We sell lifting gear to machine shops and small assembly plants, and buy in the one-ton electric chain hoist that they ask for most. We want our own: hung by a top hook from a beam trolley and worked from the floor.

1. Lifts 1,000 kg and passes a 125% proof lift. Follow ASME B30.16.
2. Lift at least 4 m, at 4 to 6 m/min with full load.
3. Raised, the two hooks' seats are at most 700 mm apart.
4. Body at most 630 mm long, since two hoists often share a bay. Mass with chain at most 60 kg.
5. With 200 kg or more on the hook, the body hangs within 3 degrees of level.
6. Our customers' beams are proven for 20 kN. The hoist must never pull harder, whatever the operator does.
7. The load stays put when the button is let go or the power fails. Travel stops by itself at both ends, and a failed stop must not wreck the hoist.
8. Nothing that carries the load breaks below 40 kN.
9. Trolley bars and sling links are up to 20 mm thick.
10. Supply is three-phase, 60 Hz, 460 V; some shops have 230 V. At most 150 V in the operator's hand.
11. The hand control hangs at least 2.5 m below the body. People will drag the hoist along by it, with up to 250 N.
12. Runs 25 minutes on end at full load, indoors, 0 to 40 °C, in dust, oil mist and the odd splash.
13. 12,000 a year, at a works cost of at most 600 dollars.

We have our own machining, gear cutting, presswork, welding and assembly. Regular suppliers do sand, die and investment castings, forgings, extrusions, plastic and rubber mouldings, sintered parts, laser cutting, windings, heat treatment and coating.

# The design

**What the numbers ask for**

1. **Loads.** Rated pull is 9.81 kN, and the proof lift 12.3 kN. The overload device must therefore act between 12.3 and 20 kN, less the hoist's own 0.5 kN.

2. **One fall of 7.9 x 22 chain.** Its stress is 9,810 / (2 x 49 mm²) = 100 MPa. Two falls would need half the wire section but twice the length, so the chain would weigh the same, and I would add a sheave and a hook block that can turn over and twist the chain. One fall wins.

3. **Four pockets on the liftwheel.** A turn moves 8 x 22 = 176 mm, so the torque is 9,810 x 0.176 / 2π = 275 N m. Five pockets would need 343 N m and heavier gears. The price is a rougher run: the hanging chain swings between 24.9 and 29.1 mm from the axis.

**Keeping the body level under one hook**

4. **Liftwheel in the middle, motor on one side, gearing on the other.** With the wheel at one end, a 60 kg hoist might have its centre of mass 200 mm from the hook and 220 mm below its seat. The load acts 161 mm below the seat. With 200 kg the tilt would be atan(60 x 200 / (60 x 220 + 200 x 161)) = 15 degrees. So the drive shaft runs through the hollow liftwheel to the gears, which turn the wheel back on the same axis.

5. **Top hook over the loaded fall.** Both hooks lie on one plumb line, 28 mm beside the wheel's axis. The container hangs on the other side, on two pivots, and stays plumb.

6. **Two spur stages, 12:132 and 11:61.** Modules 1 and 2 both give 72 mm between axes, which lets the train fold back. The ratio is 61, and at 1,725 rpm the chain runs at 1,725 / 61 x 0.176 = 5.0 m/min. A worm at about 60% efficiency would need 7.5 N m from the motor; the spurs, at 90%, need 275 / 61 / 0.9 = 5.0 N m.

7. **Limits beside the brake.** The travel nuts need 108 mm on their screw. Behind the brake, the screw would make the body about 640 mm long. Driven by the intermediate shaft, it lies alongside, and the body is 572 mm.

**Never more than 20 kN on the beam**

8. **A friction clutch in the intermediate gear.** At its 11 N m pull-out torque the motor could pull 11 x 61 x 0.9 / 0.028 = 21.6 kN. A load cell with electronics costs more and does not limit the force when the hook block runs into the body. The clutch slips at 79 N m, or 79 x 5.55 / 0.028 = 15.7 kN. A disc spring loads two linings; at a friction of 0.1 it needs 8.7 kN.

9. **Steel where a failed limit ends.** The stripper peels the chain from the wheel. Its foot is also the chain's entry and stands 5 mm below the housings, so the hook block or the chain's end stop lands on it. Two 12 mm pins, 43.5 mm apart, carry the blow into both housings. It lands 28 mm beside them, and at the lower end a full load adds its 9.8 kN to the clutch's 15.7, so each pin takes 12.8 kN upward and 25.5 x 28 / 43.5 = 16.4 kN sideways. Together that is 20.8 kN, or 92 MPa in double shear. The upper limit is set 212 mm short of contact, which uses headroom that the brief allows.

**Holding the load without power**

10. **Spring-set brake on the drive shaft.** The load puts 275 / 61 = 4.5 N m there. Three springs of 96 N press two discs, with four faces at a mean radius of 41 mm. At a friction of 0.3 they hold 4 x 288 x 0.3 x 0.041 = 14 N m. The magnet is fed from the motor's terminals, so a dead motor means a set brake.

**Motor and electrics for two voltages**

11. **Four-pole cage motor**, with winding halves in series for 460 V or parallel for 230 V. Two poles would need twice the ratio, and so much larger gears or a third stage.

12. **115 V control** from a transformer, with a reversing contactor. A phase relay keeps the brake set if a phase is missing or two are swapped, since swapped phases would also swap up and down.

13. **A steel wire in the pendant's cord**, screwed down at both ends, takes the drag instead of the copper.

**Hanging 40 kN from aluminium**

14. **A forged 42CrMo4 adapter bridges both housings.** The hook pulls on it, and one M10 screw goes into each casting. At 40 kN the nearer screw takes 31/55 of the load, 22.5 kN, or 390 MPa. The hook's 13 mm thread relief sees 300 MPa, and the 10 mm chain pin 255 MPa in double shear.

**Making 12,000 for the price**

15. **A380 die castings for housings, covers, back frame and motor support.** Sand castings would need thicker walls and more machining, which works against the cost aim. Die casting asks for draft, covers of 4 mm wall, and long bosses cored from both ends. Fixing holes toward the gear case stay blind.

16. **Other families.**
   - Gears, drive shaft, intermediate shaft and liftwheel: 16MnCr5, case hardened. The shafts and the liftwheel have necks for hob and grinding wheel.
   - Hooks: one drop forging serves above and below, so one die makes 24,000 a year.
   - Chain guide and stripper: investment cast 42CrMo4, because of the guide's curved groove and the stripper's cross-shaped entries.
   - Brackets and panel: progressive dies.
   - Brake hub and limit nuts: sintered.
   - Pendant: PC-ABS mouldings. Container: blown HDPE.

17. **Bought:** chain, ball and needle bearings, seals, disc spring, contactor, relay, transformer, rectifier, terminals, switches, push buttons, glands and fasteners.

**Order of assembly**

- Press dowels into the gear housing; insert the liftwheel with its bearings, then stripper and chain guide.
- Close with the motor housing, whose pins pass through the stripper.
- From the other side fit intermediate shaft, output gear, the preset clutch and the drive shaft; grease, and close with gasket and back frame.
- Fit rotor, stator and motor support; then brake, limits and control panel.
- Fit transformer, terminals and wiring.
- Fit the suspension, thread the chain, pin on its stop, and add hook block and container.
- Connect the pendant, set the limits, fit the covers and prove at 125%.

**Check against the brief**

1. 1,000 kg, 125% proof and ASME B30.16: to be tested. Even with the chain 29.1 mm from the axis, the clutch's 15.1 kN clears the 12.3 kN proof load.
2. Lift: met, 4.57 m of at least 4. Speed: 5.0 m/min worked, to be tested under load.
3. Hooks: met, 612 mm of at most 700.
4. Length: met, 572 mm of at most 630. Mass: met, 53 kg, and about 54 with cords, of at most 60.
5. Level: to be tested; I estimate under 2 degrees with 200 kg, but about 2.6 of the allowed 3 where the chain hangs 24.9 mm from the axis, 3.3 mm off the top hook's line. Empty, the body rolls about 6.6 degrees, which I accept rather than add a counterweight.
6. Beam load: 15.7 + 0.5 = 16.2 kN on average, and up to 18.1 kN where the chain hangs only 24.9 mm from the axis; to be tested, since friction scatters. A hard stop in lowering adds about 5% of gear friction: 17.6 / 0.95 + 0.5 = 19.0 kN. Clutch friction 6% higher would then pass 20 kN, so the limit isn't shown until clutch and brake are changed as under 7.
7. Holding: missed. The brake holds about 3 times the load, which is to be tested, but the clutch lies between brake and load, so worn linings could let a load slip. I estimate that they hold the rated load until 0.5 mm is gone, so clutch slip belongs in the service check. A check alone is too little under a hanging load: before release, the clutch must move to between rotor and drive shaft, so that the brake holds through the gears alone. A hard stop in lowering, where the gears' friction helps the brake, could then pull up to 14 x 61 / (0.9 x 0.0249) = 38.1 kN, so by then the brake's torque must also come down to between 12.3 x 29.1 / 61 = 5.9 N m, which holds the proof load, and 0.9 x 19.5 x 24.9 / 61 = 7.2 N m, which spares the beam. Whether its friction keeps within that is to be tested. Still to be worked out are a place for the clutch, which would slip at 79 / 11 = 7.2 N m there and has 630 - 572 = 58 mm of body length to spare, and brake springs of about half the force. The model doesn't have either change yet: it still shows the clutch in the intermediate gear and the 14 N m brake. Travel: a limit switch acts at each end, 212 mm before contact above and about 33 mm below; whether the hoist stops within that is to be tested. Run-on: steel meets steel at both ends; to be tested.
8. 40 kN: to be tested, above all the hook and the castings' threads.
9. Bars and links: the throat is 26 mm; passage past the open latch is to be tested.
10. Voltages: met, 460 or 230 V, with 115 V of at most 150 in the pendant.
11. Pendant: met, 3.0 m of cord for at least 2.5. The 250 N drag is to be tested.
12. Duty and sealing: to be tested. The motor's 30-minute torque is 5.1 N m against 5.0 needed, which is my thinnest margin. It is gone if the gears give less than 4.5 / 5.1 = 88%, so their losses must be measured before release and, if need be, the motor's core lengthened.
13. Works cost: not costed; parts and labour must still be priced against the 600 dollars. Die castings, the shared hook forging and bought standard parts serve it.

design.py (build123d, millimetres) builds the pieces and their assembly, and ends with product, the parts list, where each made piece names the folder of its shop programs. Its other words: bodies: what moves as one, the first standing still; joins: how the copies of a body hold; joints: a tree, each at 0 in the pose drawn; after: joints that move first; stops: copies that meet at the end of a range; couples: gears, screws, belts and cables; followers: pushed along until they touch; springs: their two ends; cables: drawn only; order: each copy with the way it comes from, and how far; show: about six seconds of the product at work; stands: false if it is held, hung or bolted down; mounted: what a wall, door or bench holds; slack: loose by nature, but captive; carries: the load of its use; yearly: how many are made in a year; spec: the ratings, loads, sizes and flows of such a product; drives: what moves each axis; tools: tool points with their payload; harnesses: wires and cables with their ends, holds and runs, cut to length; fills: oil, gas, sand, potting or vacuum in a vessel, not drawn. Part 1 of 5:

FILE: design.py
"""Electric chain hoist: 1,000 kg on one fall, 4.57 m of lift at 4.9 m/min, hook suspended."""

import math
from collections import namedtuple
from functools import cache

from build123d import *


# x runs along the body, with 0 in the chain's plane; heights count from the body's axis.
# Pieces of the body lie with their own Z along x, X across (y) and Y up. A pair is a place (y, height).
AXIS_Z = 542

# Ratings
LOAD_KG, LIFT = 1000, 4570
MOTOR_RPM, MOTOR_NM, MOTOR_PEAK_NM, EFFICIENCY = 1725, 5.1, 11, 0.9  # 30-minute and pull-out torque

# Barrel
HALF_WIDTH, HALF_HEIGHT, FLANK_R, CORNER_R = 140, 99, 110, 50
JOINT = 20  # the housings part beside the chain's room, which lies near the middle of the weight
MOTOR_FACE, BRAKE_FACE = JOINT + 63, JOINT - 166
SKIN_DRAFT, RIM, BRAKE_RIM, RIB = 0.5, 5, 4.2, 3.4
DEEP_DRAFT, WELL_DRAFT, ROOM_DRAFT, SHALLOW_DRAFT = 0.8, 1.2, 1.5, 2.2
STOCK, BORE_STOCK = 0.5, 0.3  # left to machine on cast faces and in cast bores
CAST_R, CORE_R, EDGE_R, ROOM_R, NECK_R, LEAD_IN, KEY_CORNER = 1, 0.8, 0.6, 2.3, 1, 0.6, 0.5
FORGE_DRAFT, FORGE_STOCK = 5, 1.2
RUN_OUT, RUN_OUT_R = 2.5, 0.6  # the grinding relief at a hardened shoulder
WELL_END, GEAR_WEB, MOTOR_WEB, WEB_T = -JOINT, -37, 40, 4.5  # where the chain's room ends and the housings' webs begin
WELL_BACK, CASE_FLOOR, WEB = WELL_END - WEB_T, GEAR_WEB - WEB_T, MOTOR_WEB + WEB_T
MOTOR_GASKET, BRAKE_GASKET, GEAR_GASKET = 1, 4, 1  # as cut
MOTOR_JOINT, BRAKE_JOINT, GEAR_JOINT = 0.8, 3.2, 0.85  # as squeezed
MOTOR_COVER = dict(inset=0.6, length=126, draft=1.2, edge=16)
BRAKE_COVER = dict(inset=2.0, length=213, draft=0.6, edge=20)
COVER_WALL, CROWN_R, RIDGE_SLOPE = 4, 320, 2.3
MOTOR_COVER_X, BRAKE_COVER_X = MOTOR_FACE + MOTOR_JOINT, BRAKE_FACE - BRAKE_JOINT
MOTOR_COVER_SEAT, BRAKE_COVER_SEAT, SEAT_FLOOR = 101, 184, 5
COVER_SCREWS = [(y, z) for y in (-86, 86) for z in (-82, 82)]
POSTS = [(y, z) for y in (-103, 103) for z in (-62, 62)]
TIE_SCREWS = [(y, side * z) for y, z in ((-97, 55), (101, 50)) for side in (-1, 1)]
HOUSING_DOWELS, HEAD_SEAT = [(66, 74), (-115, -24)], WEB - STOCK
DUCT, DUCT_HOLE, DUCT_D, DUCT_WALL, DUCT_X = (110, 0), 27, 20, 1, (-131, 48)  # wire way from end to end, under half full
RECESS_X, RECESS_Z, RECESS_DEPTH = (-118, -64), (-64, 54), 1.2
RELIEF = [(-99.5, -88), (-88.5, -44), (-88.5, -30), (-99.5, -4)]  # height and x of the underside's relief
RELIEF_Y, RELIEF_RIB = -41, (-36, -78)  # it ends beside the chain's room, at a rib

# Chain and liftwheel
WIRE, PITCH, LINK_WIDTH, POCKETS = 7.9, 22, 26, 4
DRIVE_Y = 14  # the motor lies on one side of the hook, and the gearing and the transformer on the other
UPRIGHT_R = (PITCH - WIRE) / 2 + (PITCH + WIRE) * math.sin(math.pi / POCKETS)
FLAT_R = (PITCH + WIRE) / 2 + (PITCH - WIRE) * math.sin(math.pi / POCKETS)
HOOK_Y, SLACK_Y = DRIVE_Y - UPRIGHT_R, DRIVE_Y + UPRIGHT_R
FEED = 2 * POCKETS * PITCH / 360  # mm of chain a degree
FALL_LINKS, SLACK_LINKS = 15, 6
WHEEL_D, WHEEL_HALF, GROOVE_D, GROOVE_HALF, RIM_CHAMFER, GROOVE_CHAMFER = 66, 19, 29, 4.5, 5, 1.5
GUIDE_R, GUIDE_BORE_R, GUIDE_GROOVE_R, GUIDE_HALF = 48, 34, 43, 19.8
# On four pockets the hanging chain swings between 24.9 and 29.1 from the axis; the entry's crosses and the stripper clear all of that.
WELL_FLOOR, GUIDE_FOOT, ENTRY_FACE, ENTRY_R, ENTRY_CHAMFERS = -94, -90, -104, 27, (1.5, 1)  # the crosses are chamfered below and above
ENTRY_FLAT, ENTRY_UPRIGHT = (13, 30), (10, 31.5)  # width and length of the slots for the flat and the upright links
WHEEL_TURN, WHEEL_BORE, SEAL, NEEDLE = 180 / POCKETS, 17, (15, 24, 7), (15, 21, 12)
POCKET_R, POCKET_PLAY, POCKET_FLARE = 4, 0.7, 43  # root radius, play at each end of a link, and lean of the flanks
STOP_D, STOP_PIN_D, STOP_PIN_LENGTH, STOP_PIN_X = 34, 8, 32, 6.9
STRIPPER_T, STRIPPER_HALF, STRIPPER_SIDE = 7, 10, JOINT - 0.3
BLADE_R, BLADE_BEVEL = GROOVE_D / 2 + 0.75, 2  # the stripper's tip follows the groove's floor, and its bevels clear the groove's fillets
STRIPPER_PINS, STRIPPER_PIN_D, STRIPPER_PIN_LENGTH, PIN_BOSS_D = [(0, -44.5), (0, -88)], 12, 70, 19

# Gearing
FIRST = dict(module=1, pinion=12, wheel=132)
SECOND = dict(module=2, pinion=11, wheel=61)
SHIFT, BACKLASH, ROOT_R = 0.4, 0.06, 0.3  # in modules
DRIVE_PINION, CLUTCH_WHEEL, LAY_PINION, OUTPUT_WHEEL = [(stage["module"], stage[gear], shift) for stage in (FIRST, SECOND) for gear, shift in (("pinion", SHIFT), ("wheel", -SHIFT))]
CENTRES = FIRST["module"] * (FIRST["pinion"] + FIRST["wheel"]) / 2
FIRST_RATIO, SECOND_RATIO = FIRST["wheel"] / FIRST["pinion"], SECOND["wheel"] / SECOND["pinion"]
DRIVE, LAY = (DRIVE_Y, 0), (DRIVE_Y - CENTRES, 0)
BEARINGS = {6004: (20, 42, 12), 6007: (35, 62, 14), 6202: (15, 35, 11), 6207: (35, 72, 17), 6302: (15, 42, 13)}
TIGHT, PRESS, SLIP = 0.012, 0.02, 0.02  # over on a k5 journal, under in a pressed bore, over in a keyed hub
WHEEL_SHOULDER, ROTOR_BEARING_X, END_BEARING_X, DRIVE_BEARING_X = 21, 58, 179, -135
LAY_BEARINGS_X, WHEEL_PLAY, LAY_PLAY = (-40, -134), 0.3, 0.4  # end play, for the tolerances of the housings and the gasket
OUTPUT_HUB, OUTPUT_TEETH, OUTPUT_END, OUTPUT_PILOT = -38, -46, -74, 4
SLOTTED_NUT, TAB_WASHER_D, TAB_WASHER_T = (30, 45), 38, 1.25  # thread and outside of a KM6, DIN 981; ring of its washer MB6, DIN 5406
CLUTCH_START, CLUTCH_END, CLUTCH_BORE, CLUTCH_HUB_D, CLUTCH_D, CLUTCH_KEY_X = -76, -119.5, 18, 30, 110, -100
CLUTCH_FLANGE, LINING_T, CLUTCH_GEAR_T, CLUTCH_PLATE_T, CLUTCH_SPRING_H, TONGUES = -113, 2.5, 12, 3.8, 5.1, 4
CLUTCH_SPRING, SPRING_SEAT_D, SPRING_SEAT_T, SPRING_PILOT = (51, 100, 3.5), 58, 2, 3.2  # disc spring B 100, DIN 2093
PAD_BORE, PAD_H, PADS, PAD_GROOVE = 70, 0.5, 12, 2.5  # the linings bear on pads, between grooves that drain the grease
CLUTCH_GEAR_X = CLUTCH_FLANGE + LINING_T
CLUTCH_PLATE_X = CLUTCH_GEAR_X + CLUTCH_GEAR_T + LINING_T
SPRING_SEAT_X = CLUTCH_PLATE_X + CLUTCH_PLATE_T + CLUTCH_SPRING_H
CLUTCH_WASHER_X = SPRING_SEAT_X + SPRING_SEAT_T
CASE_WALL_Y, CASE_FACE, CASE_INSET, FRAME_T, FRAME_INSET = 85, -120, 7.2, 6, 5
FRAME_X = CASE_FACE - GEAR_JOINT
FRAME_BACK = FRAME_X - FRAME_T
FRAME_SCREWS = [(-17, -88), (-5, 88)] + [(y, side * z) for y, z in ((CASE_WALL_Y, 64), (-113, 52)) for side in (-1, 1)]
FRAME_DOWELS, GREASE_PLUG = [(CASE_WALL_Y, -22), (-48, 87)], (-62, 52)
WHEEL_SPLINE, MOTOR_SPLINE = (1, 32, 0), (0.8, 16, 0)  # module, teeth and shift, as for the gears
WHEEL_SPLINE_X, MOTOR_SPLINE_X = (-69, -53), (67, 82)

# Motor
STATOR_X, STACK, STATOR_D, STATOR_BORE, AIR_GAP, SLOTS, BARS = 77, 86, 140, 80, 0.35, 24, 30
STATOR_END, OVERHANG, END_RING, ROTOR_SEAT = STATOR_X + STACK, 22, 6, 24
BAR_HEAD, BAR_FOOT, RING_R = (37.3, 1.9), (28.7, 1), (27, 39.4)  # place and radius of a bar's two ends; inside and outside of the end rings
SKEW, FAN_BLADES, FAN_H, GATE_LAND, ROTOR_PRESS = 360 / SLOTS, 10, 9, 5, 0.05
SLOT_FOOT, SLOT_HEAD, LINER_T, LINER_CUFF, WEDGE_T = (41, 2.8), (57, 4.8), 0.25, 2, 1  # a slot's radius and half width at its two ends
SUPPORT_FOOT, SUPPORT_SPIGOT, SUPPORT_TOP, WAVE_H = 16, 5, 32, 1.5
STATOR_SCREW_R, SUPPORT_TURN, ROTOR_D = 76, -10, STATOR_BORE - 2 * AIR_GAP
SHELL_D, SHELL_BORE, SHELL_LENGTH = 146, STATOR_D - 0.09, STATOR_END - SUPPORT_SPIGOT - MOTOR_FACE
REGISTER_D, STACK_PLAY = STATOR_D + 0.04, 0.5  # each end of the core has room for one more lamination

# Brake
BRAKE_X, BRAKE_D, BRAKE_PLATE_T, DISC_T, MIDDLE_T, ARMATURE_T, BRAKE_GAP = -139, 104, 8, 8, 5.8, 7.8, 0.4
DISC_X = BRAKE_X - BRAKE_PLATE_T
ARMATURE_X = DISC_X - 2 * DISC_T - MIDDLE_T
MAGNET_X = ARMATURE_X - ARMATURE_T - BRAKE_GAP
MAGNET_H, MAGNET_FLANGE, COIL_BORE, COIL_D, COIL_DEPTH = 36, 6, 40, 72, 27
CUP_WALL, CUP_PLAY, CUP_DRAFT, COIL_H = 1.3, 0.4, 0.6, 24.5  # the coil's insulating cup; its play counts at the floor
SPRING_D, SPRING_WIRE, SPRING_COILS, SPRING_FREE = 10, 1.5, 7, 28
STUD_FOOT, STUD_SHOULDER, STUD_LENGTH, STUD_D, STUD_AF = -BRAKE_PLATE_T - 10, 38, 75, 10, 8
STUD_R, SPRING_R, SPRING_LENGTH, HUB_AF, HUB_LENGTH, PILLAR = 58, 43.3, 20, 22, 26, 18

# Travel limits
LIMIT_PITCH, LIMIT_BUSH_X, LIMIT_END, BUSH_SEAT = 0.75, -146, -339, 12 - PRESS
LIMIT_NUTS_X, LIMIT_NUT_D, LIMIT_NUT_T, NOTCHES = (-297, -287), 32, 8, 8  # the nuts pass 2 clear of the brake's magnet
LIMIT_TRAVEL = LIFT / FEED * SECOND_RATIO * LIMIT_PITCH / 360
LIMIT_BASE, LIMIT_SHEET = LIMIT_NUT_D / 2 + 2, 2  # the bracket's inner face from the screw
LIMIT_WIDTH, LIMIT_TIPS, GUIDE_TIPS = (-28, 29), (46, -13), (LIMIT_NUT_D / 2 - 3.5, 19)  # where the flanges of bracket and guide end
LIMIT_FEET = [(38, -20), (38, 10)]
LIMIT_GUIDE_SCREWS = [(12, -210), (12, -270)]
# A switch trips within 1.2 and gives 6 more past its limit; the hook block meets the stripper's foot after 5 of these, and the chain stop after 0.8.
PLUNGER, PLUNGER_LENGTH, PLUNGER_OUT, PLUNGER_PRESS = (LIMIT_BASE - 5, -5.5), 11, 7.4, 1.4
SWITCH_FACES = (LIMIT_NUTS_X[0] - LIMIT_NUT_T - PLUNGER_OUT + PLUNGER_PRESS, LIMIT_NUTS_X[1] + round(LIMIT_TRAVEL) + PLUNGER_OUT - PLUNGER_PRESS)
LIMIT_TIES_X = (-276, -208)  # the switches' wires are tied under the bracket's lower edge, clear of the nuts
LIMIT_TIE_SLOTS = [(LIMIT_WIDTH[1] - 7.5, LIMIT_WIDTH[1] - 4.5, x - 4, x + 4, 1) for x in LIMIT_TIES_X]
SWITCH_HOLES = [(-2, -13.1), (20.2, -2.8)]  # from the plunger; 22.2 x 10.3 apart, DIN 41635 form A
SWITCH_END, SWITCH_TABS, SWITCH_TAB = 23, dict(COM=-18, NC=-7), (4.8, 0.5, 8)  # flat tabs, IEC 61210; they point down, away from the nuts

# Electrics
PANEL_X, PANEL_T = MAGNET_X - MAGNET_H - PILLAR, 2
PANEL_BACK = PANEL_X - PANEL_T
RAIL, RAIL_LENGTH, RAIL_HOLES = (40, 42), 90, 70
RELAY_RAIL, RELAY_RAIL_LENGTH, RELAY_RAIL_HOLES = (44, -31), 46, 36  # the heads of its screws stop the relay and the fuse holder
CONTACTOR, RELAY, FUSE, TRANSFORMER, RECTIFIER = RAIL, (RELAY_RAIL[0], -27), (RELAY_RAIL[0], -40), (-94, 0), (-8, 1)
TRANSFORMER_HOLES, RECTIFIER_HOLES = (56, 48), 36
BOSS_X, SPACER, SPACER_AF, SPACER_THREAD = 58, 70, 7, 8  # the transformer stands on bosses beside the stator, and the strip on spacers over it
STRIP, STRIP_X, STRIP_HOLES, STRIP_POLES, STRIP_PITCH = (-82, 0), BOSS_X + SPACER, 127, 13, 9
# Each clamp takes one ferrule, whose collar sinks into a funnel. Screw clamps are entered from the side, spring clamps from the top.
FUNNEL_D, FUNNEL_DEPTH = 4, 3
STRIP_HALF, STRIP_H, STRIP_ROWS = 14, 20, (-10.5, -5.5, 5.5, 10.5)
TAPS, TAP_ROWS, TAP_TOP = dict(H1=-17.5, H3=-10.5, H2=-3.5, H4=3.5, X1=10.5, X2=17.5), (20.5, 25.5), 64
CONTACTOR_HALF, CONTACTOR_TERMINAL, CONTACTOR_DECKS, RAIL_ROWS = 29, 39, (29, 34), (22, -22)
CONTACTOR_HALVES, POLES = dict(K1=-22.5, K2=22.5), (17, 8.5, 0, -8.5, -17)  # three main poles, the break contact and the coil
RELAY_HALF, RELAY_TERMINAL, RELAY_DECK, RELAY_ROW = 40.5, 44, 38, 33
RELAY_PHASES, RELAY_CONTACT = dict(L1=-5.5, L2=0, L3=5.5), {"11": -5.5, "14": 5.5}
FUSE_HALF, FUSE_TERMINAL, FUSE_DECK = 28, 30, 22
RECTIFIER_HALF, RECTIFIER_TERMINAL, RECTIFIER_DECK, RECTIFIER_POLES = 11, 17, 11, {"AC1": -9, "AC2": -3, "+": 3, "-": 9}
BLOCK_BACK, BLOCK_COLUMNS, BLOCK_ROWS = -38, (-9, 9), (6, 11, -6, -11)  # a push button's make and break contact, with two clamps at each end
HOUSING_EARTHS, PANEL_EARTH = [(-58, -72), (-64, 80), (116, 36)], (90, -26)  # one screw each for the supply, the transformer and both ends of the panel's bond
EARTH_BARREL = (-16, 0, 2.5)  # where the wire leaves a lug
COIL_WAY, GROMMET_BORE, GROMMET_HOLE, GROMMET_LIP, GROMMET_BEAD = (-14, -24), 6, 10, 2, 0.8
# The wires run round the stator's ring, over three lowered ribs and behind the cover's joint, tied to saddles (place and turn of each)
RIB_TOP, SADDLE_H, SADDLE_FLOOR, SADDLES = 64, 9, 2, [((98, 31), 25), ((56, 76), 65), ((-47, 73), 115), ((-28, -79), 70)]
# The panel has bridges for ties, and a notched tab at its edge that holds the loom
BRIDGE_SIZE, BRIDGES = (22, 4, 4), [((91, 30), 90), ((60, -66), 0), ((-14, -66), 0), ((-27, 40), 90)]
PANEL_SIDE, TAB_WIDTH, TAB_LENGTH, TAB_R, TAB_NOTCH = 98, 14, 22, 1, (12, 18, 2.5)  # the notches' start, end and depth
GLAND_X, GLANDS_Y, GLAND_SEAT, GLAND_PAD = 65, (18, 48), -98, -92
POWER_CORD_D, PENDANT_CORD_D = 12, 14
CORD_TIE_AT, CORD_TIE_TURN, CORD_TIE_TILT, CORD_TIE_BORE = (97, 39, -204), 58, 41, 37  # drawn tight round six strands of cord
STRAIN_WIRE_D, ANCHOR, EYE_T, EYE_LENGTH = 2, (80, -58), 2, 12  # the steel wire in the pendant's cord

# Hooks
# From the neck to the tip: length and turn of each bend of the centre line, depth and thickness at its end
HOOK_NECK, HOOK_TIP_R = (19, 19), 2.5
HOOK_BENDS = [(14, 56, 19, 18), (18.5, 0, 22, 18), (23.5, -56, 27, 20), (50, -90, 28, 20), (34, -65, 19.5, 16), (16, 0, 13.5, 12), (18, 20, 7, 7.5)]
SHANK_D, SHANK_PLAIN, HOOK_THREAD, HOOK_NUT_D, HOOK_NUT_H = 17, 22, 16, 28, 19
HOOK_PIN_D, HOOK_PIN_LENGTH, HOOK_PIN_Z, NUT_SLOTS, NUT_SLOT = 4, 26, -36, 6, (4.5, 7.5)  # width and depth of the nut's slots
LATCH_WIRE, LATCH_COIL_R, LATCH_COILS, LATCH_PITCH, LATCH_PRELOAD = 0.8, 2.8, 6, 0.85, 40  # its spring
LATCH_LEGS, SPRING_SLOT = [(113, 4.7), (68, 16.2)], (10.2, 6.6)  # heading and length of each leg; floor and width of the hook's slot
LATCH_PIVOT, LATCH_WIDTH, LATCH_LENGTH, LATCH_REST, LATCH_SWING = (15, 0, 6.5), 15, 33, 13.8, 72
HOOK_SEAT, LUG_HALF, LUG_D, SWIVEL_PLAY, LOAD_HOOK_TURN = 60, 6.3, 10.6, 0.3, 35
ADAPTER_Z, ADAPTER_H, ADAPTER_EAR, ADAPTER_ENDS, ADAPTER_WIDTH, ADAPTER_SCREWS_X = 81, 20, 9, (-35, 42), 36, (-24, 31)
BLOCK_D, BLOCK_H, PLUG_TOP = 40, 68, 75
BLOCK_BORE, BLOCK_FLOOR, CHAIN_PIN_D, CHAIN_PIN_LENGTH, CHAIN_PIN_Z = 30, 13, 10, 29, 55
PLUG_THREAD, PLUG_Z, PLUG_NECK_Z, LOCK_SCREW, LOCK_SCREW_Z, LOCK_WAY = (33, 1.5), 42, 61, (4, 5), 63.2, 45
BLOCK_Z = -FALL_LINKS * PITCH - (PITCH - CHAIN_PIN_D) / 2 - CHAIN_PIN_Z
TAG, TAG_AT, TAG_HOLE = (62, 32, 2), (-47, -50), (22, -4)

# Chain container
BIN_AT, BIN_TOP, BIN_D, BIN_LIP_D, BIN_LIP_H, BIN_H, BIN_WALL = (-7, 73), -143, 114, 118, 28, 330, 3
BIN_PIN_D, BIN_PIN_HOLE, BIN_PIN_DROP, BIN_DRAIN = 10, 10.5, 14, 6  # it swings on two shoulder screws, and so hangs plumb beside the chain
BIN_HEAD, BIN_SHOULDER, BIN_THREAD = (16, 2.5), 5, (8, 14)  # the screws' low heads lie inside, and leave the mouth open
LIP_THINNING = 0.9  # the blown wall stretches furthest at the lip
HANGER_WIDTH, HANGER_T, HANGER_BEND, HANGER_SEAT, HANGER_HOLES = 20, 4, 1.5, -100, [(-11, 0), (11, 0)]
# Stored links: radius, angle and height in the container, turn off the tangent, dip and roll; the tail counts on from the coil
HEAP_HEAD = [(27.6, -67, -6, -10.7, 49.3, 141.3), (34.2, -46.9, -21.2, -55, 60.3, 59), (40.3, -30.2, -32.9, 11.1, 10.3, 37.8), (39.8, -3.4, -33.7, -9.1, -2.2, -39.6)]
HEAP_COIL, HEAP_LINKS, HEAP_ROUND, HEAP_FALL, HEAP_RIDE = (41.7, 23, -36.2, 0, 4, 36), 200, 14, 1.34, 1.1
HEAP_TAIL = [(39.3, -0.3, -2.3, 4.9, 2.3, 59.9), (38.3, 28.5, -1.4, 17.4, 1.3, 163.8), (27.6, 52.3, -4, 33, -1, 85.6), (18.3, 89.7, -4.9, 65.2, 0, 0)]

# Pendant: X across, Y up from the top of its neck; in each half Z counts from the seam
PENDANT_AT, PENDANT_TURN, PENDANT_TILT, PENDANT_LEAN = (140, 63, -380.7), -25, 6, 0.5
PENDANT_TOP, PENDANT_FOOT, PENDANT_HALF, PENDANT_SEAM = -26, -160, 28.5, 16  # the seam lies behind the cord
PENDANT_WALL, PENDANT_R, PENDANT_DRAFT, PENDANT_FLANGE, MOULD_R, BOSS_R = 3, 8, 1, 2.5, 1.2, 0.8
CASE, HUMP = dict(high=40, half=25, ends=(-146, -30)), dict(high=19, half=17, ends=(-153, -31))  # the face of each half
HOOD_DEPTH, HOOD_FOOT, HOOD_INSET, BACK_PANEL, BACK_PANEL_DEPTH = 46, -50, 0.7, (-11, 11, -142, -42), 0.7
PENDANT_SCREWS, PENDANT_LUG_D, PENDANT_LUG_H = [(x, y) for x in (-29.5, 29.5) for y in (-57, -150)], 8, 8
CAP_SCREWS, CAP_SKIRT, CAP_BACK, CAP_SHOULDER, NECK_D, NECK_H, TOWER_D = [(-19.5, 0), (19.5, 0)], 7, 25, 19, 31.5, 6, 10.5
EAR_REACH, EAR_T, EAR_EYE, EYE_D = 24.5, 3.4, (20, -4), 3.5
BOOT_D, BOOT_H, BOOT_FOOT_D, BOOT_SQUEEZE, BOOT_BORE = 25, 104, 29, 2, PENDANT_CORD_D - 0.8
BUTTONS, BUTTON_TRAVEL, BUTTON_HOLE = [(0, -86), (0, -123)], 3, (22.5, 3.2, 24.2)
PENDANT_GASKET, GASKET_ROOM, GASKET_LIP = 2, 1.4, 1.2
PILOT_D, PILOT_BOSS_D, PILOT_BOSS_H, CORD_WAY = 2.8, 7, 8, 16  # for 3.5 tapping screws
CLAMP_SCREWS, CLAMP_GRIP, CLAMP_WIDTH, CLAMP_T = [(-15.5, -37.5), (15.5, -37.5)], PENDANT_CORD_D - 1, 10, 2.5
SADDLE_D, STRAIN_SCREW, STRAIN_RIB = 11, (0, -62), (7.5, 2)  # half length and width of the rib that takes a tug of 300 N

# ISO 261 coarse pitches and their tap drills; ISO 273 clearance holes; DIN 7980 lock washers: bore, outside, thickness
COARSE = {3: (0.5, 2.5), 4: (0.7, 3.3), 5: (0.8, 4.2), 6: (1, 5), 8: (1.25, 6.8), 10: (1.5, 8.5), 16: (2, 14)}
CLEAR = {3: 3.4, 4: 4.5, 5: 5.5, 6: 6.6, 8: 9}
LOCK_WASHERS = {3: (3.1, 5.6, 1), 4: (4.1, 7, 1.2), 5: (5.1, 8.8, 1.6), 6: (6.1, 9.9, 1.6), 8: (8.1, 12.7, 2)}
SAFETY_WASHER = (10.5, 16, 1)  # ribbed, for M10
COLLAR = (6, 1.6)  # outside and height of the collar that is drawn out of sheet for an M4 thread
M6_RELIEF = (4.6, 2.5)  # diameter and width of the groove in which the thread ends

ADD, CUT, KEEP = Mode.ADD, Mode.SUBTRACT, Mode.INTERSECT

# Like holes from one level to another, at places on a plane
Holes = namedtuple("Holes", "d spots start end on", defaults=[Plane.XY])
# A round-ended slot along Z, from its floor outward
Slot = namedtuple("Slot", "width length middle floor")


# Sketches and features that many pieces share

def polar(r, angle, about=(0, 0)):
    return about[0] + r * math.cos(math.radians(angle)), about[1] + r * math.sin(math.radians(angle))


def around(r, count, start=0, about=(0, 0)):
    return [polar(r, start + 360 * k / count, about) for k in range(count)]


def beside(spot, offsets):
    return [(spot[0] + a, spot[1] + b) for a, b in offsets]


STATOR_SCREWS, STUDS, BRAKE_SPRINGS = around(STATOR_SCREW_R, 4, 45), around(STUD_R, 3), around(SPRING_R, 3, 60)
STATOR_BOSSES = around(STATOR_SCREW_R, 4, 45 + SUPPORT_TURN, DRIVE)
RAIL_SCREWS = beside(RAIL, around(RAIL_HOLES / 2, 2)) + beside(RELAY_RAIL, around(RELAY_RAIL_HOLES / 2, 2, 90))
STRIP_SCREWS = beside(STRIP, around(STRIP_HOLES / 2, 2, 90))
RECTIFIER_SCREWS = beside(RECTIFIER, around(RECTIFIER_HOLES / 2, 2))
TRANSFORMER_FEET = [(a * TRANSFORMER_HOLES[0] / 2, b * TRANSFORMER_HOLES[1] / 2) for a in (-1, 1) for b in (-1, 1)]
TRANSFORMER_SCREWS = beside(TRANSFORMER, [foot[::-1] for foot in TRANSFORMER_FEET])
PANEL_SCREWS, BOSS_SCREWS = RAIL_SCREWS + RECTIFIER_SCREWS, [*TRANSFORMER_SCREWS, *STRIP_SCREWS, *HOUSING_EARTHS, ANCHOR, *[spot for spot, _ in SADDLES]]
BRACKET_SCREWS, HANGER_SCREWS = beside(LAY, [(-a, -b) for a, b in LIMIT_FEET]), beside(BIN_AT, HANGER_HOLES)


def disc(d, *spots):
    with BuildSketch() as sketch:
        with Locations(*(spots or [(0, 0)])):
            Circle(d / 2)
    return sketch.sketch


def oblong(x0, x1, y0, y1, r=0):
    with BuildSketch() as sketch:
        with Locations(((x0 + x1) / 2, (y0 + y1) / 2)):
            Rectangle(abs(x1 - x0), abs(y1 - y0))
        if r:
            fillet(sketch.vertices(), r)
    return sketch.sketch


def polygon(points, r=0):
    """Corners (x, y) with the radius r, or (x, y, radius)."""
    with BuildSketch() as sketch:
        Polygon(*[p[:2] for p in points], align=None)
        for x, y, radius in ((*p, r)[:3] for p in points):
            if radius:
                fillet(sketch.vertices().sort_by_distance((x, y))[0], radius)
    return sketch.sketch


def bar(start, end, width=RIB):
    """A stripe with round ends about two places."""
    with BuildSketch() as sketch:
        SlotCenterPoint((Vector(start) + Vector(end)) / 2, end, width)
    return sketch.sketch


def lug(d, spot):
    """A boss or rib that runs out into the barrel's wall."""
    middle = math.copysign(HALF_WIDTH - FLANK_R, spot[0])
    return bar(spot, polar(25, math.degrees(math.atan2(spot[1], spot[0] - middle)), spot), d)


def rooms(whole, *walls, r=ROOM_R):
    """What the walls leave of a sketch, with rounded corners."""
    with BuildSketch() as left:
        add(whole)
        for wall in walls:
            add(wall, mode=CUT)
    rounded = []
    for face in left.faces():
        edges = face.outer_wire().order_edges()
        corners = [b @ 0 for a, b in zip([edges[-1], *edges], edges) if (a % 1).cross(b % 0).length > 0.01]
        rounded.append(face.fillet_2d(r, [face.vertices().sort_by_distance(corner)[0] for corner in corners]))
    return Sketch(rounded)


def hexagon(across):
    with BuildSketch() as sketch:
        RegularPolygon(across / 2, 6, major_radius=False)
    return sketch.sketch


def arch(r, bottom, middle=0):
    """A half circle on straight legs."""
    with BuildSketch() as sketch:
        with BuildLine():
            Polyline((middle - r, 0), (middle - r, bottom), (middle + r, bottom), (middle + r, 0))
            ThreePointArc((middle + r, 0), (middle, r), (middle - r, 0))
        make_face()
    return sketch.sketch


def outline(inset=0):
    """The barrel's section: flat top and bottom, round flanks, blended corners."""
    flank_y, corner_z = HALF_WIDTH - FLANK_R, HALF_HEIGHT - CORNER_R
    angle = math.degrees(math.asin(corner_z / (FLANK_R - CORNER_R)))
    corner = polar(FLANK_R - CORNER_R, angle, (flank_y, 0))
    blend = [polar(CORNER_R - inset, a, corner) for a in (angle, (angle + 90) / 2, 90)]
    with BuildSketch() as sketch:
        with BuildLine():
            for s in (1, -1):
                upper, lower = [(s * y, s * z) for y, z in blend], [(s * y, -s * z) for y, z in blend]
                ThreePointArc(*lower[::-1])
                ThreePointArc(lower[0], (s * (HALF_WIDTH - inset), 0), upper[0])
                ThreePointArc(*upper)
                Line(upper[2], (-upper[2][0], upper[2][1]))
        make_face()
    return sketch.sketch


def prism(sketch, start, end, mode=ADD, draft=0, on=Plane.XY):
    """Extrudes a sketch from start to end; with draft it narrows on the way."""
    faces = [face if face.normal_at().Z > 0 else -face for face in sketch.faces()]
    body = extrude(faces, abs(end - start), taper=draft, mode=Mode.PRIVATE)
    if end < start:
        body = body.mirror(Plane.XY)
    add(body.moved(on.offset(start).location), mode=mode)


def hollow(sketch, mouth, floor, angle, r=CAST_R, hump=None):
    """Cast pockets: drafted from the mouth, and filleted round the floor and round a hump that stands in them."""
    pockets = []
    for face in sketch.faces():
        with BuildPart() as part:
            prism(face, mouth, floor)
            draft(part.faces().filter_by(Plane.XY, reverse=True), Plane((0, 0, mouth), z_dir=(0, 0, floor - mouth)), angle)
            if hump:
                add(hump, mode=CUT)
                if seam := [edge for edge in part.edges(Select.NEW) if abs(edge.center().Z - floor) > 0.1]:
                    fillet(seam, 1.4 * r)
            fillet(part.edges().filter_by_position(Axis.Z, floor - 0.01, floor + 0.01), r)
        pockets.append(part.solid())
    return Part(pockets)


def blend(part, r, foot=0):
    """Rounds the corners that the last feature has made, but for those in the parting face."""
    fillet([edge for edge in part.edges(Select.NEW) if edge.center().Z > foot + 0.1], r)


def rod(d, start, end, mode=ADD):
    way = Vector(end) - Vector(start)
    prism(disc(d), 0, way.length, mode, on=Plane(start, z_dir=way))


def turned(points, mode=ADD, spots=((0, 0),), on=Plane.XY):
    """Revolves a profile of (radius, z) about Z, or about each of some places."""
    body = revolve(Plane.XZ * polygon(points), Axis.Z, mode=Mode.PRIVATE)
    add([body.moved(on.location * Pos(spot)) for spot in spots], mode=mode)


def slope(angle):
    return math.tan(math.radians(angle))


def boss(d, spots, foot, top, draft=SHALLOW_DRAFT):
    """Round cast bosses, d across at the top and filleted at the foot."""
    r, under = d / 2 + abs(top - foot) * slope(draft), foot - math.copysign(1, top - foot)
    turned([(0, under), (r + CAST_R, under), (r + CAST_R, foot), (r, foot, CAST_R), (d / 2, top), (0, top)], spots=spots)


def rib(start, end, foot, top, width=RIB):
    """A cast rib between two places, drafted, rounded and filleted at its foot."""
    run, r, under = Vector(end) - Vector(start), width / 2 + abs(top - foot) * slope(3), foot - math.copysign(1, top - foot)
    side = [(r + CAST_R, under, 0), (r + CAST_R, foot, 0), (r, foot, CAST_R), (width / 2, top, 0.35 * width)]
    across = Plane(start, Vector(0, 0, 1).cross(run), run)
    prism(polygon(side + [(-a, z, radius) for a, z, radius in side[::-1]]), 0, run.length, on=across)


def bored(*sets):
    """This and the features below build the metal that is taken away."""
    for d, spots, start, end, on in sets:
        prism(disc(d, *spots), start, end, on=on)


def seated(*sets):
    """Bores with a lead-in."""
    for d, spots, start, end, on in sets:
        lead = start + math.copysign(LEAD_IN, end - start)
        turned([(0, start), (d / 2 + LEAD_IN, start), (d / 2, lead), (d / 2, end), (0, end)], ADD, spots, on)


def cored(*sets, corner=0):
    """Holes as cast, drafted and with stock to machine."""
    for d, spots, start, end, on in sets:
        r, way = d / 2 - BORE_STOCK, math.copysign(STOCK, end - start)
        turned([(0, start - way), (r, start - way), (r - abs(end - start) * slope(SHALLOW_DRAFT), end - way, corner), (0, end - way)], ADD, spots, on)


def cored_blind(*sets):
    cored(*sets, corner=CORE_R)


def stepped_core(shanks):
    """The pin that cores the room for an M6 screw's shank, and under it a lead for the tap drill."""
    return shanks, shanks._replace(d=COARSE[6][1], start=shanks.end, end=shanks.end + math.copysign(13, shanks.end - shanks.start))


def tap_drill(holes):
    """The drilled holes under blind threads: three pitches deeper."""
    pitch, drill = COARSE[holes.d]
    return holes._replace(d=drill, end=holes.end + math.copysign(3 * pitch, holes.end - holes.start))


def ream_drill(holes):
    return holes._replace(d=round(holes.d) - 0.2, end=holes.end + math.copysign(1, holes.end - holes.start))


def drilled(*sets, angle=140):
    """Blind holes that end in the drill's point."""
    for d, spots, start, end, on in sets:
        turned([(0, start), (d / 2, start), (d / 2, end), (0, end + math.copysign(d / 2 * slope(90 - angle / 2), end - start))], ADD, spots, on)


def tapped(*sets):
    bored(*sets)
    drilled(*map(tap_drill, sets))


def reamed(*sets):
    bored(*sets)
    drilled(*map(ream_drill, sets))


def faced(*levels):
    """Cuts a casting back to two levels."""
    prism(outline(-10), *levels, KEEP)


def shaft(start, steps, lead=0.5):
    """A stepped round from start upward with both ends chamfered. A step is (diameter, up to); a third number is the radius at the foot of its shoulders."""
    points, z = [], start
    for before, (d, end, *corner), after in zip([(0,), *steps], steps, [*steps[1:], (0,)]):
        points += [(d / 2, level, *[r for r in corner if neighbour[0] > d + 2 * r]) for level, neighbour in ((z, before), (end, after))]
        z = end
    first, last = points[0][0], points[-1][0]
    turned([(0, start), (first - lead, start), (first, start + lead), *points[1:-1], (last, z - lead), (last - lead, z), (0, z)])


def through(d, start, end):
    """A bore on the axis with a lead-in at both ends."""
    with BuildPart() as bore:
        seated(Holes(d, [(0, 0)], start, end), Holes(d, [(0, 0)], end, start))
    add(bore.part, mode=CUT)


def strip(points, t, inside=1):
    """The section of sheet bent along a centre line, with an inside radius of so many thicknesses."""
    with BuildSketch() as sketch:
        with BuildLine() as line:
            FilletPolyline(*points, radius=(inside + 0.5) * t)
        trace(line.line, t)
    return sketch.sketch


def round_ends(part, t):
    """Rounds the four corners of a bent strip."""
    fillet(part.edges().filter_by(GeomType.LINE).filter_by(lambda edge: abs(edge.length - t) < 0.001), 1.5 * t)


def key_shape(width, length, middle=0):
    with BuildSketch() as sketch:
        with Locations((middle, 0)):
            SlotOverall(length, width)
    return sketch.sketch


def keyseat(slot, turn=0):
    with BuildPart() as seat:
        prism(key_shape(*slot[:3]), slot.floor, slot.floor + slot.width, on=Plane.ZX)
        fillet(seat.edges().group_by(Axis.Y)[0], KEY_CORNER)
    add(seat.part.moved(Rot(0, 0, turn)), mode=CUT)


def tip_diameter(module, count, shift):
    return module * (count + 2 + 2 * shift)


def tooth_gaps(module, count, shift, backlash=BACKLASH):
    """The gaps between involute teeth of 20 degrees; the first tooth stands on +X."""
    pitch, pressure = module * count / 2, math.radians(20)
    base, root, top = pitch * math.cos(pressure), pitch - module * (1.25 - shift), pitch + module * (1.2 + shift)
    half = (math.pi / 2 - 2 * shift * math.tan(pressure) + backlash) / count - math.tan(pressure) + pressure
    low = max(base, root)
    radii = [low + (top - low) * f for f in (0, 0.1, 0.3, 0.6, 1)]
    flank = [(r, math.degrees(half + math.tan(math.acos(base / r)) - math.acos(base / r))) for r in radii]
    with BuildSketch() as gap:
        with BuildLine():
            for side in (-1, 1):
                Spline(*[polar(r, side * angle) for r, angle in flank])
                if root < base:
                    Line(polar(root, side * flank[0][1]), polar(base, side * flank[0][1]))
            for r, angle in ((root, flank[0][1]), flank[-1]):
                CenterArc((0, 0), r, -angle, 2 * angle)
        make_face()
        fillet(gap.vertices().sort_by(Axis.X)[:2], ROOT_R * module if root > base else min(ROOT_R * module, 0.9 * (base - root)))
    return Sketch([gap.face().moved(place) for place in PolarLocations(0, count, 180 / count).local_locations])


def hobbed(gear, start, end):
    prism(tooth_gaps(*gear), start, end, CUT)


def splined_hole(spline, bore):
    """The inner spline that is broached from a bore."""
    with BuildSketch() as sketch:
        Circle(tip_diameter(*spline) / 2 + 0.15 * spline[0])
        add(tooth_gaps(*spline, -BACKLASH), mode=CUT)
        Circle(bore / 2)
    return sketch.sketch


# Housings and covers

def skin(end, inset=0):
    """The barrel from the joint to one end, with stock on both faces."""
    way = math.copysign(STOCK, end)
    with BuildPart() as part:
        prism(outline(inset), JOINT - way, end + way, draft=SKIN_DRAFT)
    return part.part


SEAT_HALF, SEAT_ENDS, SEAT_CORNER = ADAPTER_WIDTH / 2 + 0.2, (ADAPTER_ENDS[0] - 0.3, ADAPTER_ENDS[1] + 0.3), 6.5  # the adapter's milled seat
PAD_HALF, PAD_END = 6, -42  # the pad for the container's hanger
WELL_R, WELL_TOP, SCREW_BOSS_D, SUSPENSION_DEPTH = GUIDE_R + 1.2, 46, 18, 23
NUT_ROOM = WELL_R - UPRIGHT_R


def over_hook(half, low, high=110, r=0):
    return oblong(HOOK_Y - half, HOOK_Y + half, low, high, r)


def well(wall=0):
    """The room of the liftwheel, and over it that of the hook's nut."""
    return arch(WELL_R + wall, WELL_FLOOR - 0.9 - 3 * wall, DRIVE_Y) + over_hook(NUT_ROOM + wall, 0, ADAPTER_Z + 8 + 3 * wall)


def joint_notches(side):
    """The suspension's pocket above and, in the gear housing, the chain's opening below; open to the joint"""
    notches = [(over_hook(NUT_ROOM, ADAPTER_Z + BORE_STOCK, r=ROOM_R), SEAT_ENDS[side > 0] + side * 1.5)]
    if side < 0:
        notches.append((oblong(DRIVE_Y - WELL_R, DRIVE_Y + WELL_R, -110, -70, ROOM_R), WELL_END))
    return [hollow(plan, JOINT - side * STOCK, floor, WELL_DRAFT, CORE_R) for plan, floor in notches]


def joint_plan():
    """What is open in a housing's joint face: the well, and pockets between bosses and ribs"""
    spots = TIE_SCREWS + HOUSING_DOWELS
    ribs = [bar(DRIVE, spot) for spot in (HOUSING_DOWELS[0], *TIE_SCREWS[2:])] + [bar((y, z), (HOOK_Y, z)) for y, z in TIE_SCREWS[:2]] + [lug(RIB, spot) for spot in spots]
    return outline(RIM) - [well(RIB), disc(15.5, *spots), *ribs] + well()


def well_ribs(width):
    """They brace a liftwheel bearing's hub and the bosses of the stripper's pins, and back the chain guide"""
    (_, upper), lower = STRIPPER_PINS
    ribs = [((-WELL_R - 1, upper), (WELL_R + 1, upper)), *[((0, 0), polar(WELL_R + 1, angle)) for angle in (0, 50, 180)]]
    ribs += [((y, upper), end) for y in (-ENTRY_R, ENTRY_R) for end in ((y / 3, 0), lower)]
    return [*[bar(*beside(DRIVE, ends), width) for ends in ribs], disc(PIN_BOSS_D, *beside(DRIVE, STRIPPER_PINS))]


def suspension_thread(side):
    return Holes(10, [(ADAPTER_SCREWS_X[side > 0], HOOK_Y)], ADAPTER_Z, ADAPTER_Z - SUSPENSION_DEPTH, Plane.ZX)


def suspension_core(side):
    return tap_drill(suspension_thread(side))._replace(start=ADAPTER_Z + 2)


SCREW_BOSS_FOOT = tap_drill(suspension_thread(1)).end - 4


def suspension_boss():
    """In the gear housing it lies half in the well's end wall, under the adapter's seat."""
    r = SCREW_BOSS_D / 2
    with BuildPart() as part:
        turned([(0, ADAPTER_Z), (r, ADAPTER_Z), (r - 0.7, SCREW_BOSS_FOOT, 3), (0, SCREW_BOSS_FOOT)], on=Plane((HOOK_Y, 0, ADAPTER_SCREWS_X[0]), (1, 0, 0), (0, 1, 0)))
    return part.part


def suspension_cuts(side):
    prism(oblong(*SEAT_ENDS, HOOK_Y - SEAT_HALF, HOOK_Y + SEAT_HALF, SEAT_CORNER), ADAPTER_Z, HALF_HEIGHT, on=Plane.ZX)
    tapped(suspension_thread(side))


# Seats for bearings 6007 (N7) and 6004 (H7), ISO 15; the stator's register; M20 x 1.5 cord entries
MOTOR_HOUSING = dict(
    wheel_seat=Holes(BEARINGS[6007][1] - PRESS, [DRIVE], JOINT, WHEEL_SHOULDER + BEARINGS[6007][2] + WHEEL_PLAY),
    wheel_relief=Holes(57, [DRIVE], WHEEL_SHOULDER + BEARINGS[6007][2], ROTOR_BEARING_X - 2),
    shaft_way=Holes(37, [DRIVE], ROTOR_BEARING_X, ROTOR_BEARING_X - 4),
    rotor_seat=Holes(BEARINGS[6004][1], [DRIVE], ROTOR_BEARING_X + BEARINGS[6004][2], ROTOR_BEARING_X),
    stator_seat=Holes(REGISTER_D, [DRIVE], MOTOR_FACE, STATOR_X - STACK_PLAY),
    ties=Holes(CLEAR[8], TIE_SCREWS, JOINT, WEB + 1),
    head_seats=Holes(13.5, TIE_SCREWS, WEB + 2, HEAD_SEAT),
    dowels=Holes(8.05, HOUSING_DOWELS, JOINT, JOINT + 19),
    stripper_pins=Holes(STRIPPER_PIN_D - PRESS, beside(DRIVE, STRIPPER_PINS), JOINT, STRIPPER_PIN_LENGTH / 2),
    stator_screws=Holes(5, STATOR_BOSSES, MOTOR_FACE, MOTOR_FACE - 14),
    cover_shanks=Holes(8, COVER_SCREWS, MOTOR_FACE, MOTOR_FACE - 5),
    cover_screws=Holes(6, COVER_SCREWS, MOTOR_FACE - 5, MOTOR_FACE - 18.5),
    boss_tops=Holes(12, BOSS_SCREWS, BOSS_X + 1, BOSS_X),
    boss_screws=Holes(4, BOSS_SCREWS, BOSS_X, BOSS_X - 10),
    gland_seats=Holes(28, [(GLAND_X, y) for y in GLANDS_Y], -HALF_HEIGHT, GLAND_SEAT, Plane.ZX),
    glands=Holes(20, [(GLAND_X, y) for y in GLANDS_Y], GLAND_SEAT, GLAND_PAD + 2, Plane.ZX),
)
# Short pins core the screws' bosses from both ends, and the knot between the hub and the upper stripper pin.
MOTOR_CORES = [*stepped_core(MOTOR_HOUSING["cover_shanks"]), Holes(COARSE[5][1], STATOR_BOSSES, MOTOR_FACE, MOTOR_FACE - 11), Holes(8, [(DRIVE_Y, -37.5)], WEB, MOTOR_WEB - 1)]
MOTOR_BACK_CORES = [Holes(10, COVER_SCREWS, MOTOR_WEB - 1, MOTOR_WEB + 19.5), Holes(7.6, STATOR_BOSSES, MOTOR_WEB - 1, MOTOR_WEB + 24.5),
                    *[Holes(STRIPPER_PIN_D, [spot], JOINT, MOTOR_WEB + past) for spot, past in zip(beside(DRIVE, STRIPPER_PINS), (-3, 1))]]


def behind_screw_boss():
    """Two pockets, one on each side of the stator's ring."""
    return rooms(over_hook(7, 52, ADAPTER_Z - 3), disc(STATOR_D + 8.5, DRIVE) - disc(STATOR_D - 5.5, DRIVE), r=1.5)

def motor_housing_casting():
    holes, mouth = MOTOR_HOUSING, MOTOR_FACE + STOCK
    pad = polygon([(GLANDS_Y[0] - 12, GLAND_PAD), (GLANDS_Y[0] - 32, -110), (COVER_SCREWS[2][0], -110), (COVER_SCREWS[2][0], GLAND_PAD)])
    *low_ribs, high_rib = [bar(DRIVE, polar(170, angle, DRIVE)) for angle in (12, 85, 255, 339)]
    high_walls = [disc(STATOR_D + 5.5, DRIVE), disc(10.5, *STATOR_BOSSES), disc(13.4, *COVER_SCREWS), high_rib, pad]
    walls = high_walls + low_ribs
    hub = [disc(71, DRIVE), bar((HOOK_Y, SCREW_BOSS_FOOT + 9), (HOOK_Y, HALF_HEIGHT), SCREW_BOSS_D), bar(DRIVE, (HOOK_Y, SCREW_BOSS_FOOT + 9)), *well_ribs(RIB)]
    with BuildPart() as part:
        add(skin(MOTOR_FACE))
        # Stator ring, bearing hubs, ribs and bosses
        add(hollow(rooms(outline(RIM), *high_walls), mouth, RIB_TOP, ROOM_DRAFT), mode=CUT)
        add(hollow(rooms(outline(RIM), *walls), mouth, SEAT_ENDS[1] + 6, ROOM_DRAFT), mode=CUT)
        add(hollow(rooms(outline(RIM), *walls, over_hook(NUT_ROOM + RIB, 0)), mouth, WEB, ROOM_DRAFT), mode=CUT)
        add(hollow(disc(STATOR_D - 2.5, DRIVE), mouth, WEB, ROOM_DRAFT), mode=CUT)
        add(hollow(behind_screw_boss(), SEAT_ENDS[1] + 6, MOTOR_WEB + 0.5, 4, CORE_R), mode=CUT)
        add(hollow(rooms(joint_plan(), *hub), JOINT - STOCK, MOTOR_WEB, ROOM_DRAFT, CORE_R), mode=CUT)
        boss(64, [DRIVE], WEB, ROTOR_BEARING_X + 1.5)
        boss(50, [DRIVE], ROTOR_BEARING_X + 1.5, holes["rotor_seat"].start)
        for angle in range(-30, 270, 60):
            rib(polar(30, angle, DRIVE), polar(70, angle, DRIVE), WEB, WEB + 7)
        boss(8.4, BOSS_SCREWS, WEB, BOSS_X + STOCK)
        add(joint_notches(1), mode=CUT)
        prism(disc(DUCT_HOLE, DUCT), MOTOR_WEB, WEB, CUT, 4)
        with BuildPart(mode=CUT):
            cored_blind(*[holes[name] for name in ("wheel_seat", "wheel_relief", "rotor_seat", "dowels")], suspension_core(1), *MOTOR_CORES, *MOTOR_BACK_CORES)
            cored(holes["shaft_way"], holes["stator_seat"], holes["ties"])
    return part.part


def make_motor_housing():
    holes = MOTOR_HOUSING
    with BuildPart() as part:
        add(motor_housing_casting())
        faced(JOINT, MOTOR_FACE)
        with BuildPart(mode=CUT):
            suspension_cuts(1)
            seated(holes["wheel_seat"], holes["rotor_seat"], holes["stator_seat"])
            bored(*[holes[name] for name in ("shaft_way", "ties", "cover_shanks", "head_seats", "boss_tops", "gland_seats", "glands")])
            tapped(holes["stator_screws"], holes["cover_screws"], holes["boss_screws"])
            reamed(holes["dowels"], holes["stripper_pins"])
    return part.part


def case_walls():
    """The wall between the grease and the wires, and the back frame's bosses"""
    return [bar((CASE_WALL_Y, -HALF_WIDTH), (CASE_WALL_Y, HALF_WIDTH)), disc(13, *FRAME_SCREWS), disc(14, *FRAME_DOWELS), bar(RELIEF_RIB, (RELIEF_RIB[0], -HALF_HEIGHT))]


def wire_side():
    return oblong(CASE_WALL_Y, 2 * HALF_WIDTH, -HALF_WIDTH, HALF_WIDTH)


def gear_case(inset=CASE_INSET):
    return rooms(outline(inset), wire_side(), *case_walls())


def wire_room():
    return rooms(outline(FRAME_INSET) & wire_side(), *case_walls())


def label_window():
    with BuildPart() as part:
        prism(oblong(*RECESS_Z, *RECESS_X, 2), -100, -200, on=Plane.YZ)
        add(skin(BRAKE_FACE, RECESS_DEPTH), mode=CUT)
    return part.part


def relief():
    with BuildPart() as part:
        prism(polygon([*RELIEF, (-160, RELIEF[-1][1] + 3), (-160, RELIEF[0][1] - 3)]), -120, 0, on=Plane.YZ)
        split(bisect_by=Plane((RELIEF_Y, RELIEF[1][0], 0), z_dir=(*polar(1, 8), 0)), keep=Keep.BOTTOM)
        fillet(part.faces().sort_by(Axis.X)[-1].edges().sort_by(Axis.Y)[-3:], CAST_R)
    return part.part


def over_relief():
    """The wall that follows the relief"""
    (low, start), (high, _), (_, fall), (_, end) = RELIEF
    with BuildPart() as part:
        prism(polygon([(low, start - 18), (high + WEB_T + 1, GEAR_WEB - 2), (high + WEB_T, fall + 1, 10), (low, end + 11.5)]), -HALF_WIDTH, RELIEF_RIB[0], on=Plane.YZ)
    return part.part


# Seats for bearings 6207 (N7) and 6302 (H7), ISO 15
GEAR_HOUSING = dict(
    wheel_seat=Holes(BEARINGS[6207][1] - PRESS, [DRIVE], WELL_END, OUTPUT_HUB),
    hub_way=Holes(62, [DRIVE], OUTPUT_HUB, OUTPUT_HUB - 5),
    lay_seat=Holes(BEARINGS[6302][1], [LAY], CASE_FLOOR, LAY_BEARINGS_X[0] + BEARINGS[6302][2] + LAY_PLAY),
    ties=Holes(8, TIE_SCREWS, JOINT, JOINT - 21),
    dowels=Holes(8 - PRESS, HOUSING_DOWELS, JOINT, JOINT - 10),
    stripper_pins=Holes(STRIPPER_PIN_D + 0.1, beside(DRIVE, STRIPPER_PINS), WELL_END, -STRIPPER_PIN_LENGTH / 2 - 0.5),
    frame_shanks=Holes(8, FRAME_SCREWS, CASE_FACE, CASE_FACE + 20),
    frame_screws=Holes(6, FRAME_SCREWS, CASE_FACE + 20, CASE_FACE + 33.2),
    frame_dowels=Holes(8 - PRESS, FRAME_DOWELS, CASE_FACE, CASE_FACE + 10),
    hanger_screws=Holes(6, HANGER_SCREWS, HANGER_SEAT, HANGER_SEAT + 12, Plane.ZX),
)
REGISTER_INSET, LAY_RELIEF = FRAME_INSET - 0.3, Holes(34, [LAY], GEAR_HOUSING["lay_seat"].end, WELL_BACK + STOCK)
# The long bosses are cored from both ends, by pins of three to five diameters; all holes into the gear case stay blind.
BOSS_CORES = Holes(11, TIE_SCREWS + HOUSING_DOWELS, CASE_FLOOR, -9)
FRAME_CORES = [*stepped_core(GEAR_HOUSING["frame_shanks"]), Holes(7.8, FRAME_DOWELS, CASE_FACE, CASE_FACE + 28)]
FRAME_BACK_CORES = [Holes(11, FRAME_SCREWS, GEAR_WEB + 1, GEAR_WEB - 45), Holes(11, FRAME_DOWELS, GEAR_WEB + 1, GEAR_WEB - 52)]
JOINT_CORES = [tap_drill(GEAR_HOUSING["ties"])._replace(spots=TIE_SCREWS + HOUSING_DOWELS), GEAR_HOUSING["stripper_pins"]]


def behind_nut_room(grow=0):
    return over_hook(NUT_ROOM - 1 + grow, WELL_TOP + 4 - grow, ADAPTER_Z - 4 + grow, ROOM_R)


def gear_housing_casting():
    holes, mouth, joint = GEAR_HOUSING, CASE_FACE - STOCK, JOINT + STOCK
    wall = well(RIB) - well()  # it stops short of the intermediate bearing's hub
    plan = joint_plan() + ((wall & oblong(0, LAY[0], -27, 27)) - rooms(wall, oblong(0, LAY[0], -22, 22), r=1.5))
    # Bearing hubs and their ribs
    hubs = [disc(80, DRIVE), disc(49, LAY), well(1) & oblong(-100, 100, WELL_TOP, 110), *well_ribs(RIB - 1), *[bar(LAY, spot, RIB - 1) for spot in TIE_SCREWS[:2]]]
    with BuildPart() as joint_side:
        add(hollow(rooms(plan), joint, WELL_END, WELL_DRAFT, CORE_R, over_relief()))
        add(hollow(rooms(plan, *hubs), joint, GEAR_WEB, WELL_DRAFT, CORE_R, over_relief()))
    with BuildPart() as screw_boss:
        prism(over_hook(SCREW_BOSS_D / 2 + 2, WELL_TOP + 1.5, ADAPTER_Z), WELL_END, WELL_BACK)
        add(split(suspension_boss(), Plane.XY.offset(WELL_BACK + 1), mode=Mode.PRIVATE))
        fillet([edge for edge in screw_boss.edges(Select.NEW) if edge.center().Y < ADAPTER_Z - 1], CAST_R)
    with BuildPart() as part:
        add(skin(BRAKE_FACE))
        prism(oblong(BIN_AT[1] - PAD_HALF, BIN_AT[1] + PAD_HALF, HANGER_SEAT - 2 * STOCK, 0, CAST_R), joint, PAD_END, draft=SKIN_DRAFT)
        fillet([edge for edge in part.edges(Select.NEW) if edge.center().Z < JOINT], CAST_R)
        # Gear case, bearing hubs and ribs
        add(hollow(outline(BRAKE_RIM), BRAKE_FACE - STOCK, mouth, SKIN_DRAFT, CORE_R), mode=CUT)
        add([hollow(gear_case(), mouth - 1, CASE_FLOOR, DEEP_DRAFT, hump=over_relief()), hollow(wire_room(), mouth - 1, CASE_FLOOR, DEEP_DRAFT)], mode=CUT)
        add(joint_side.part, mode=CUT)
        add(hollow(behind_nut_room(), CASE_FLOOR, WELL_BACK, SHALLOW_DRAFT, hump=suspension_boss()), mode=CUT)
        add(screw_boss.part)
        prism(disc(DUCT_HOLE, DUCT), GEAR_WEB, CASE_FLOOR, CUT, 4)
        add([*joint_notches(-1), label_window(), relief()], mode=CUT)
        with BuildPart(mode=CUT):
            cored_blind(holes["wheel_seat"], holes["lay_seat"], LAY_RELIEF, suspension_core(-1), *FRAME_CORES, *FRAME_BACK_CORES, *JOINT_CORES, BOSS_CORES)
            cored(holes["hub_way"])
    return part.part
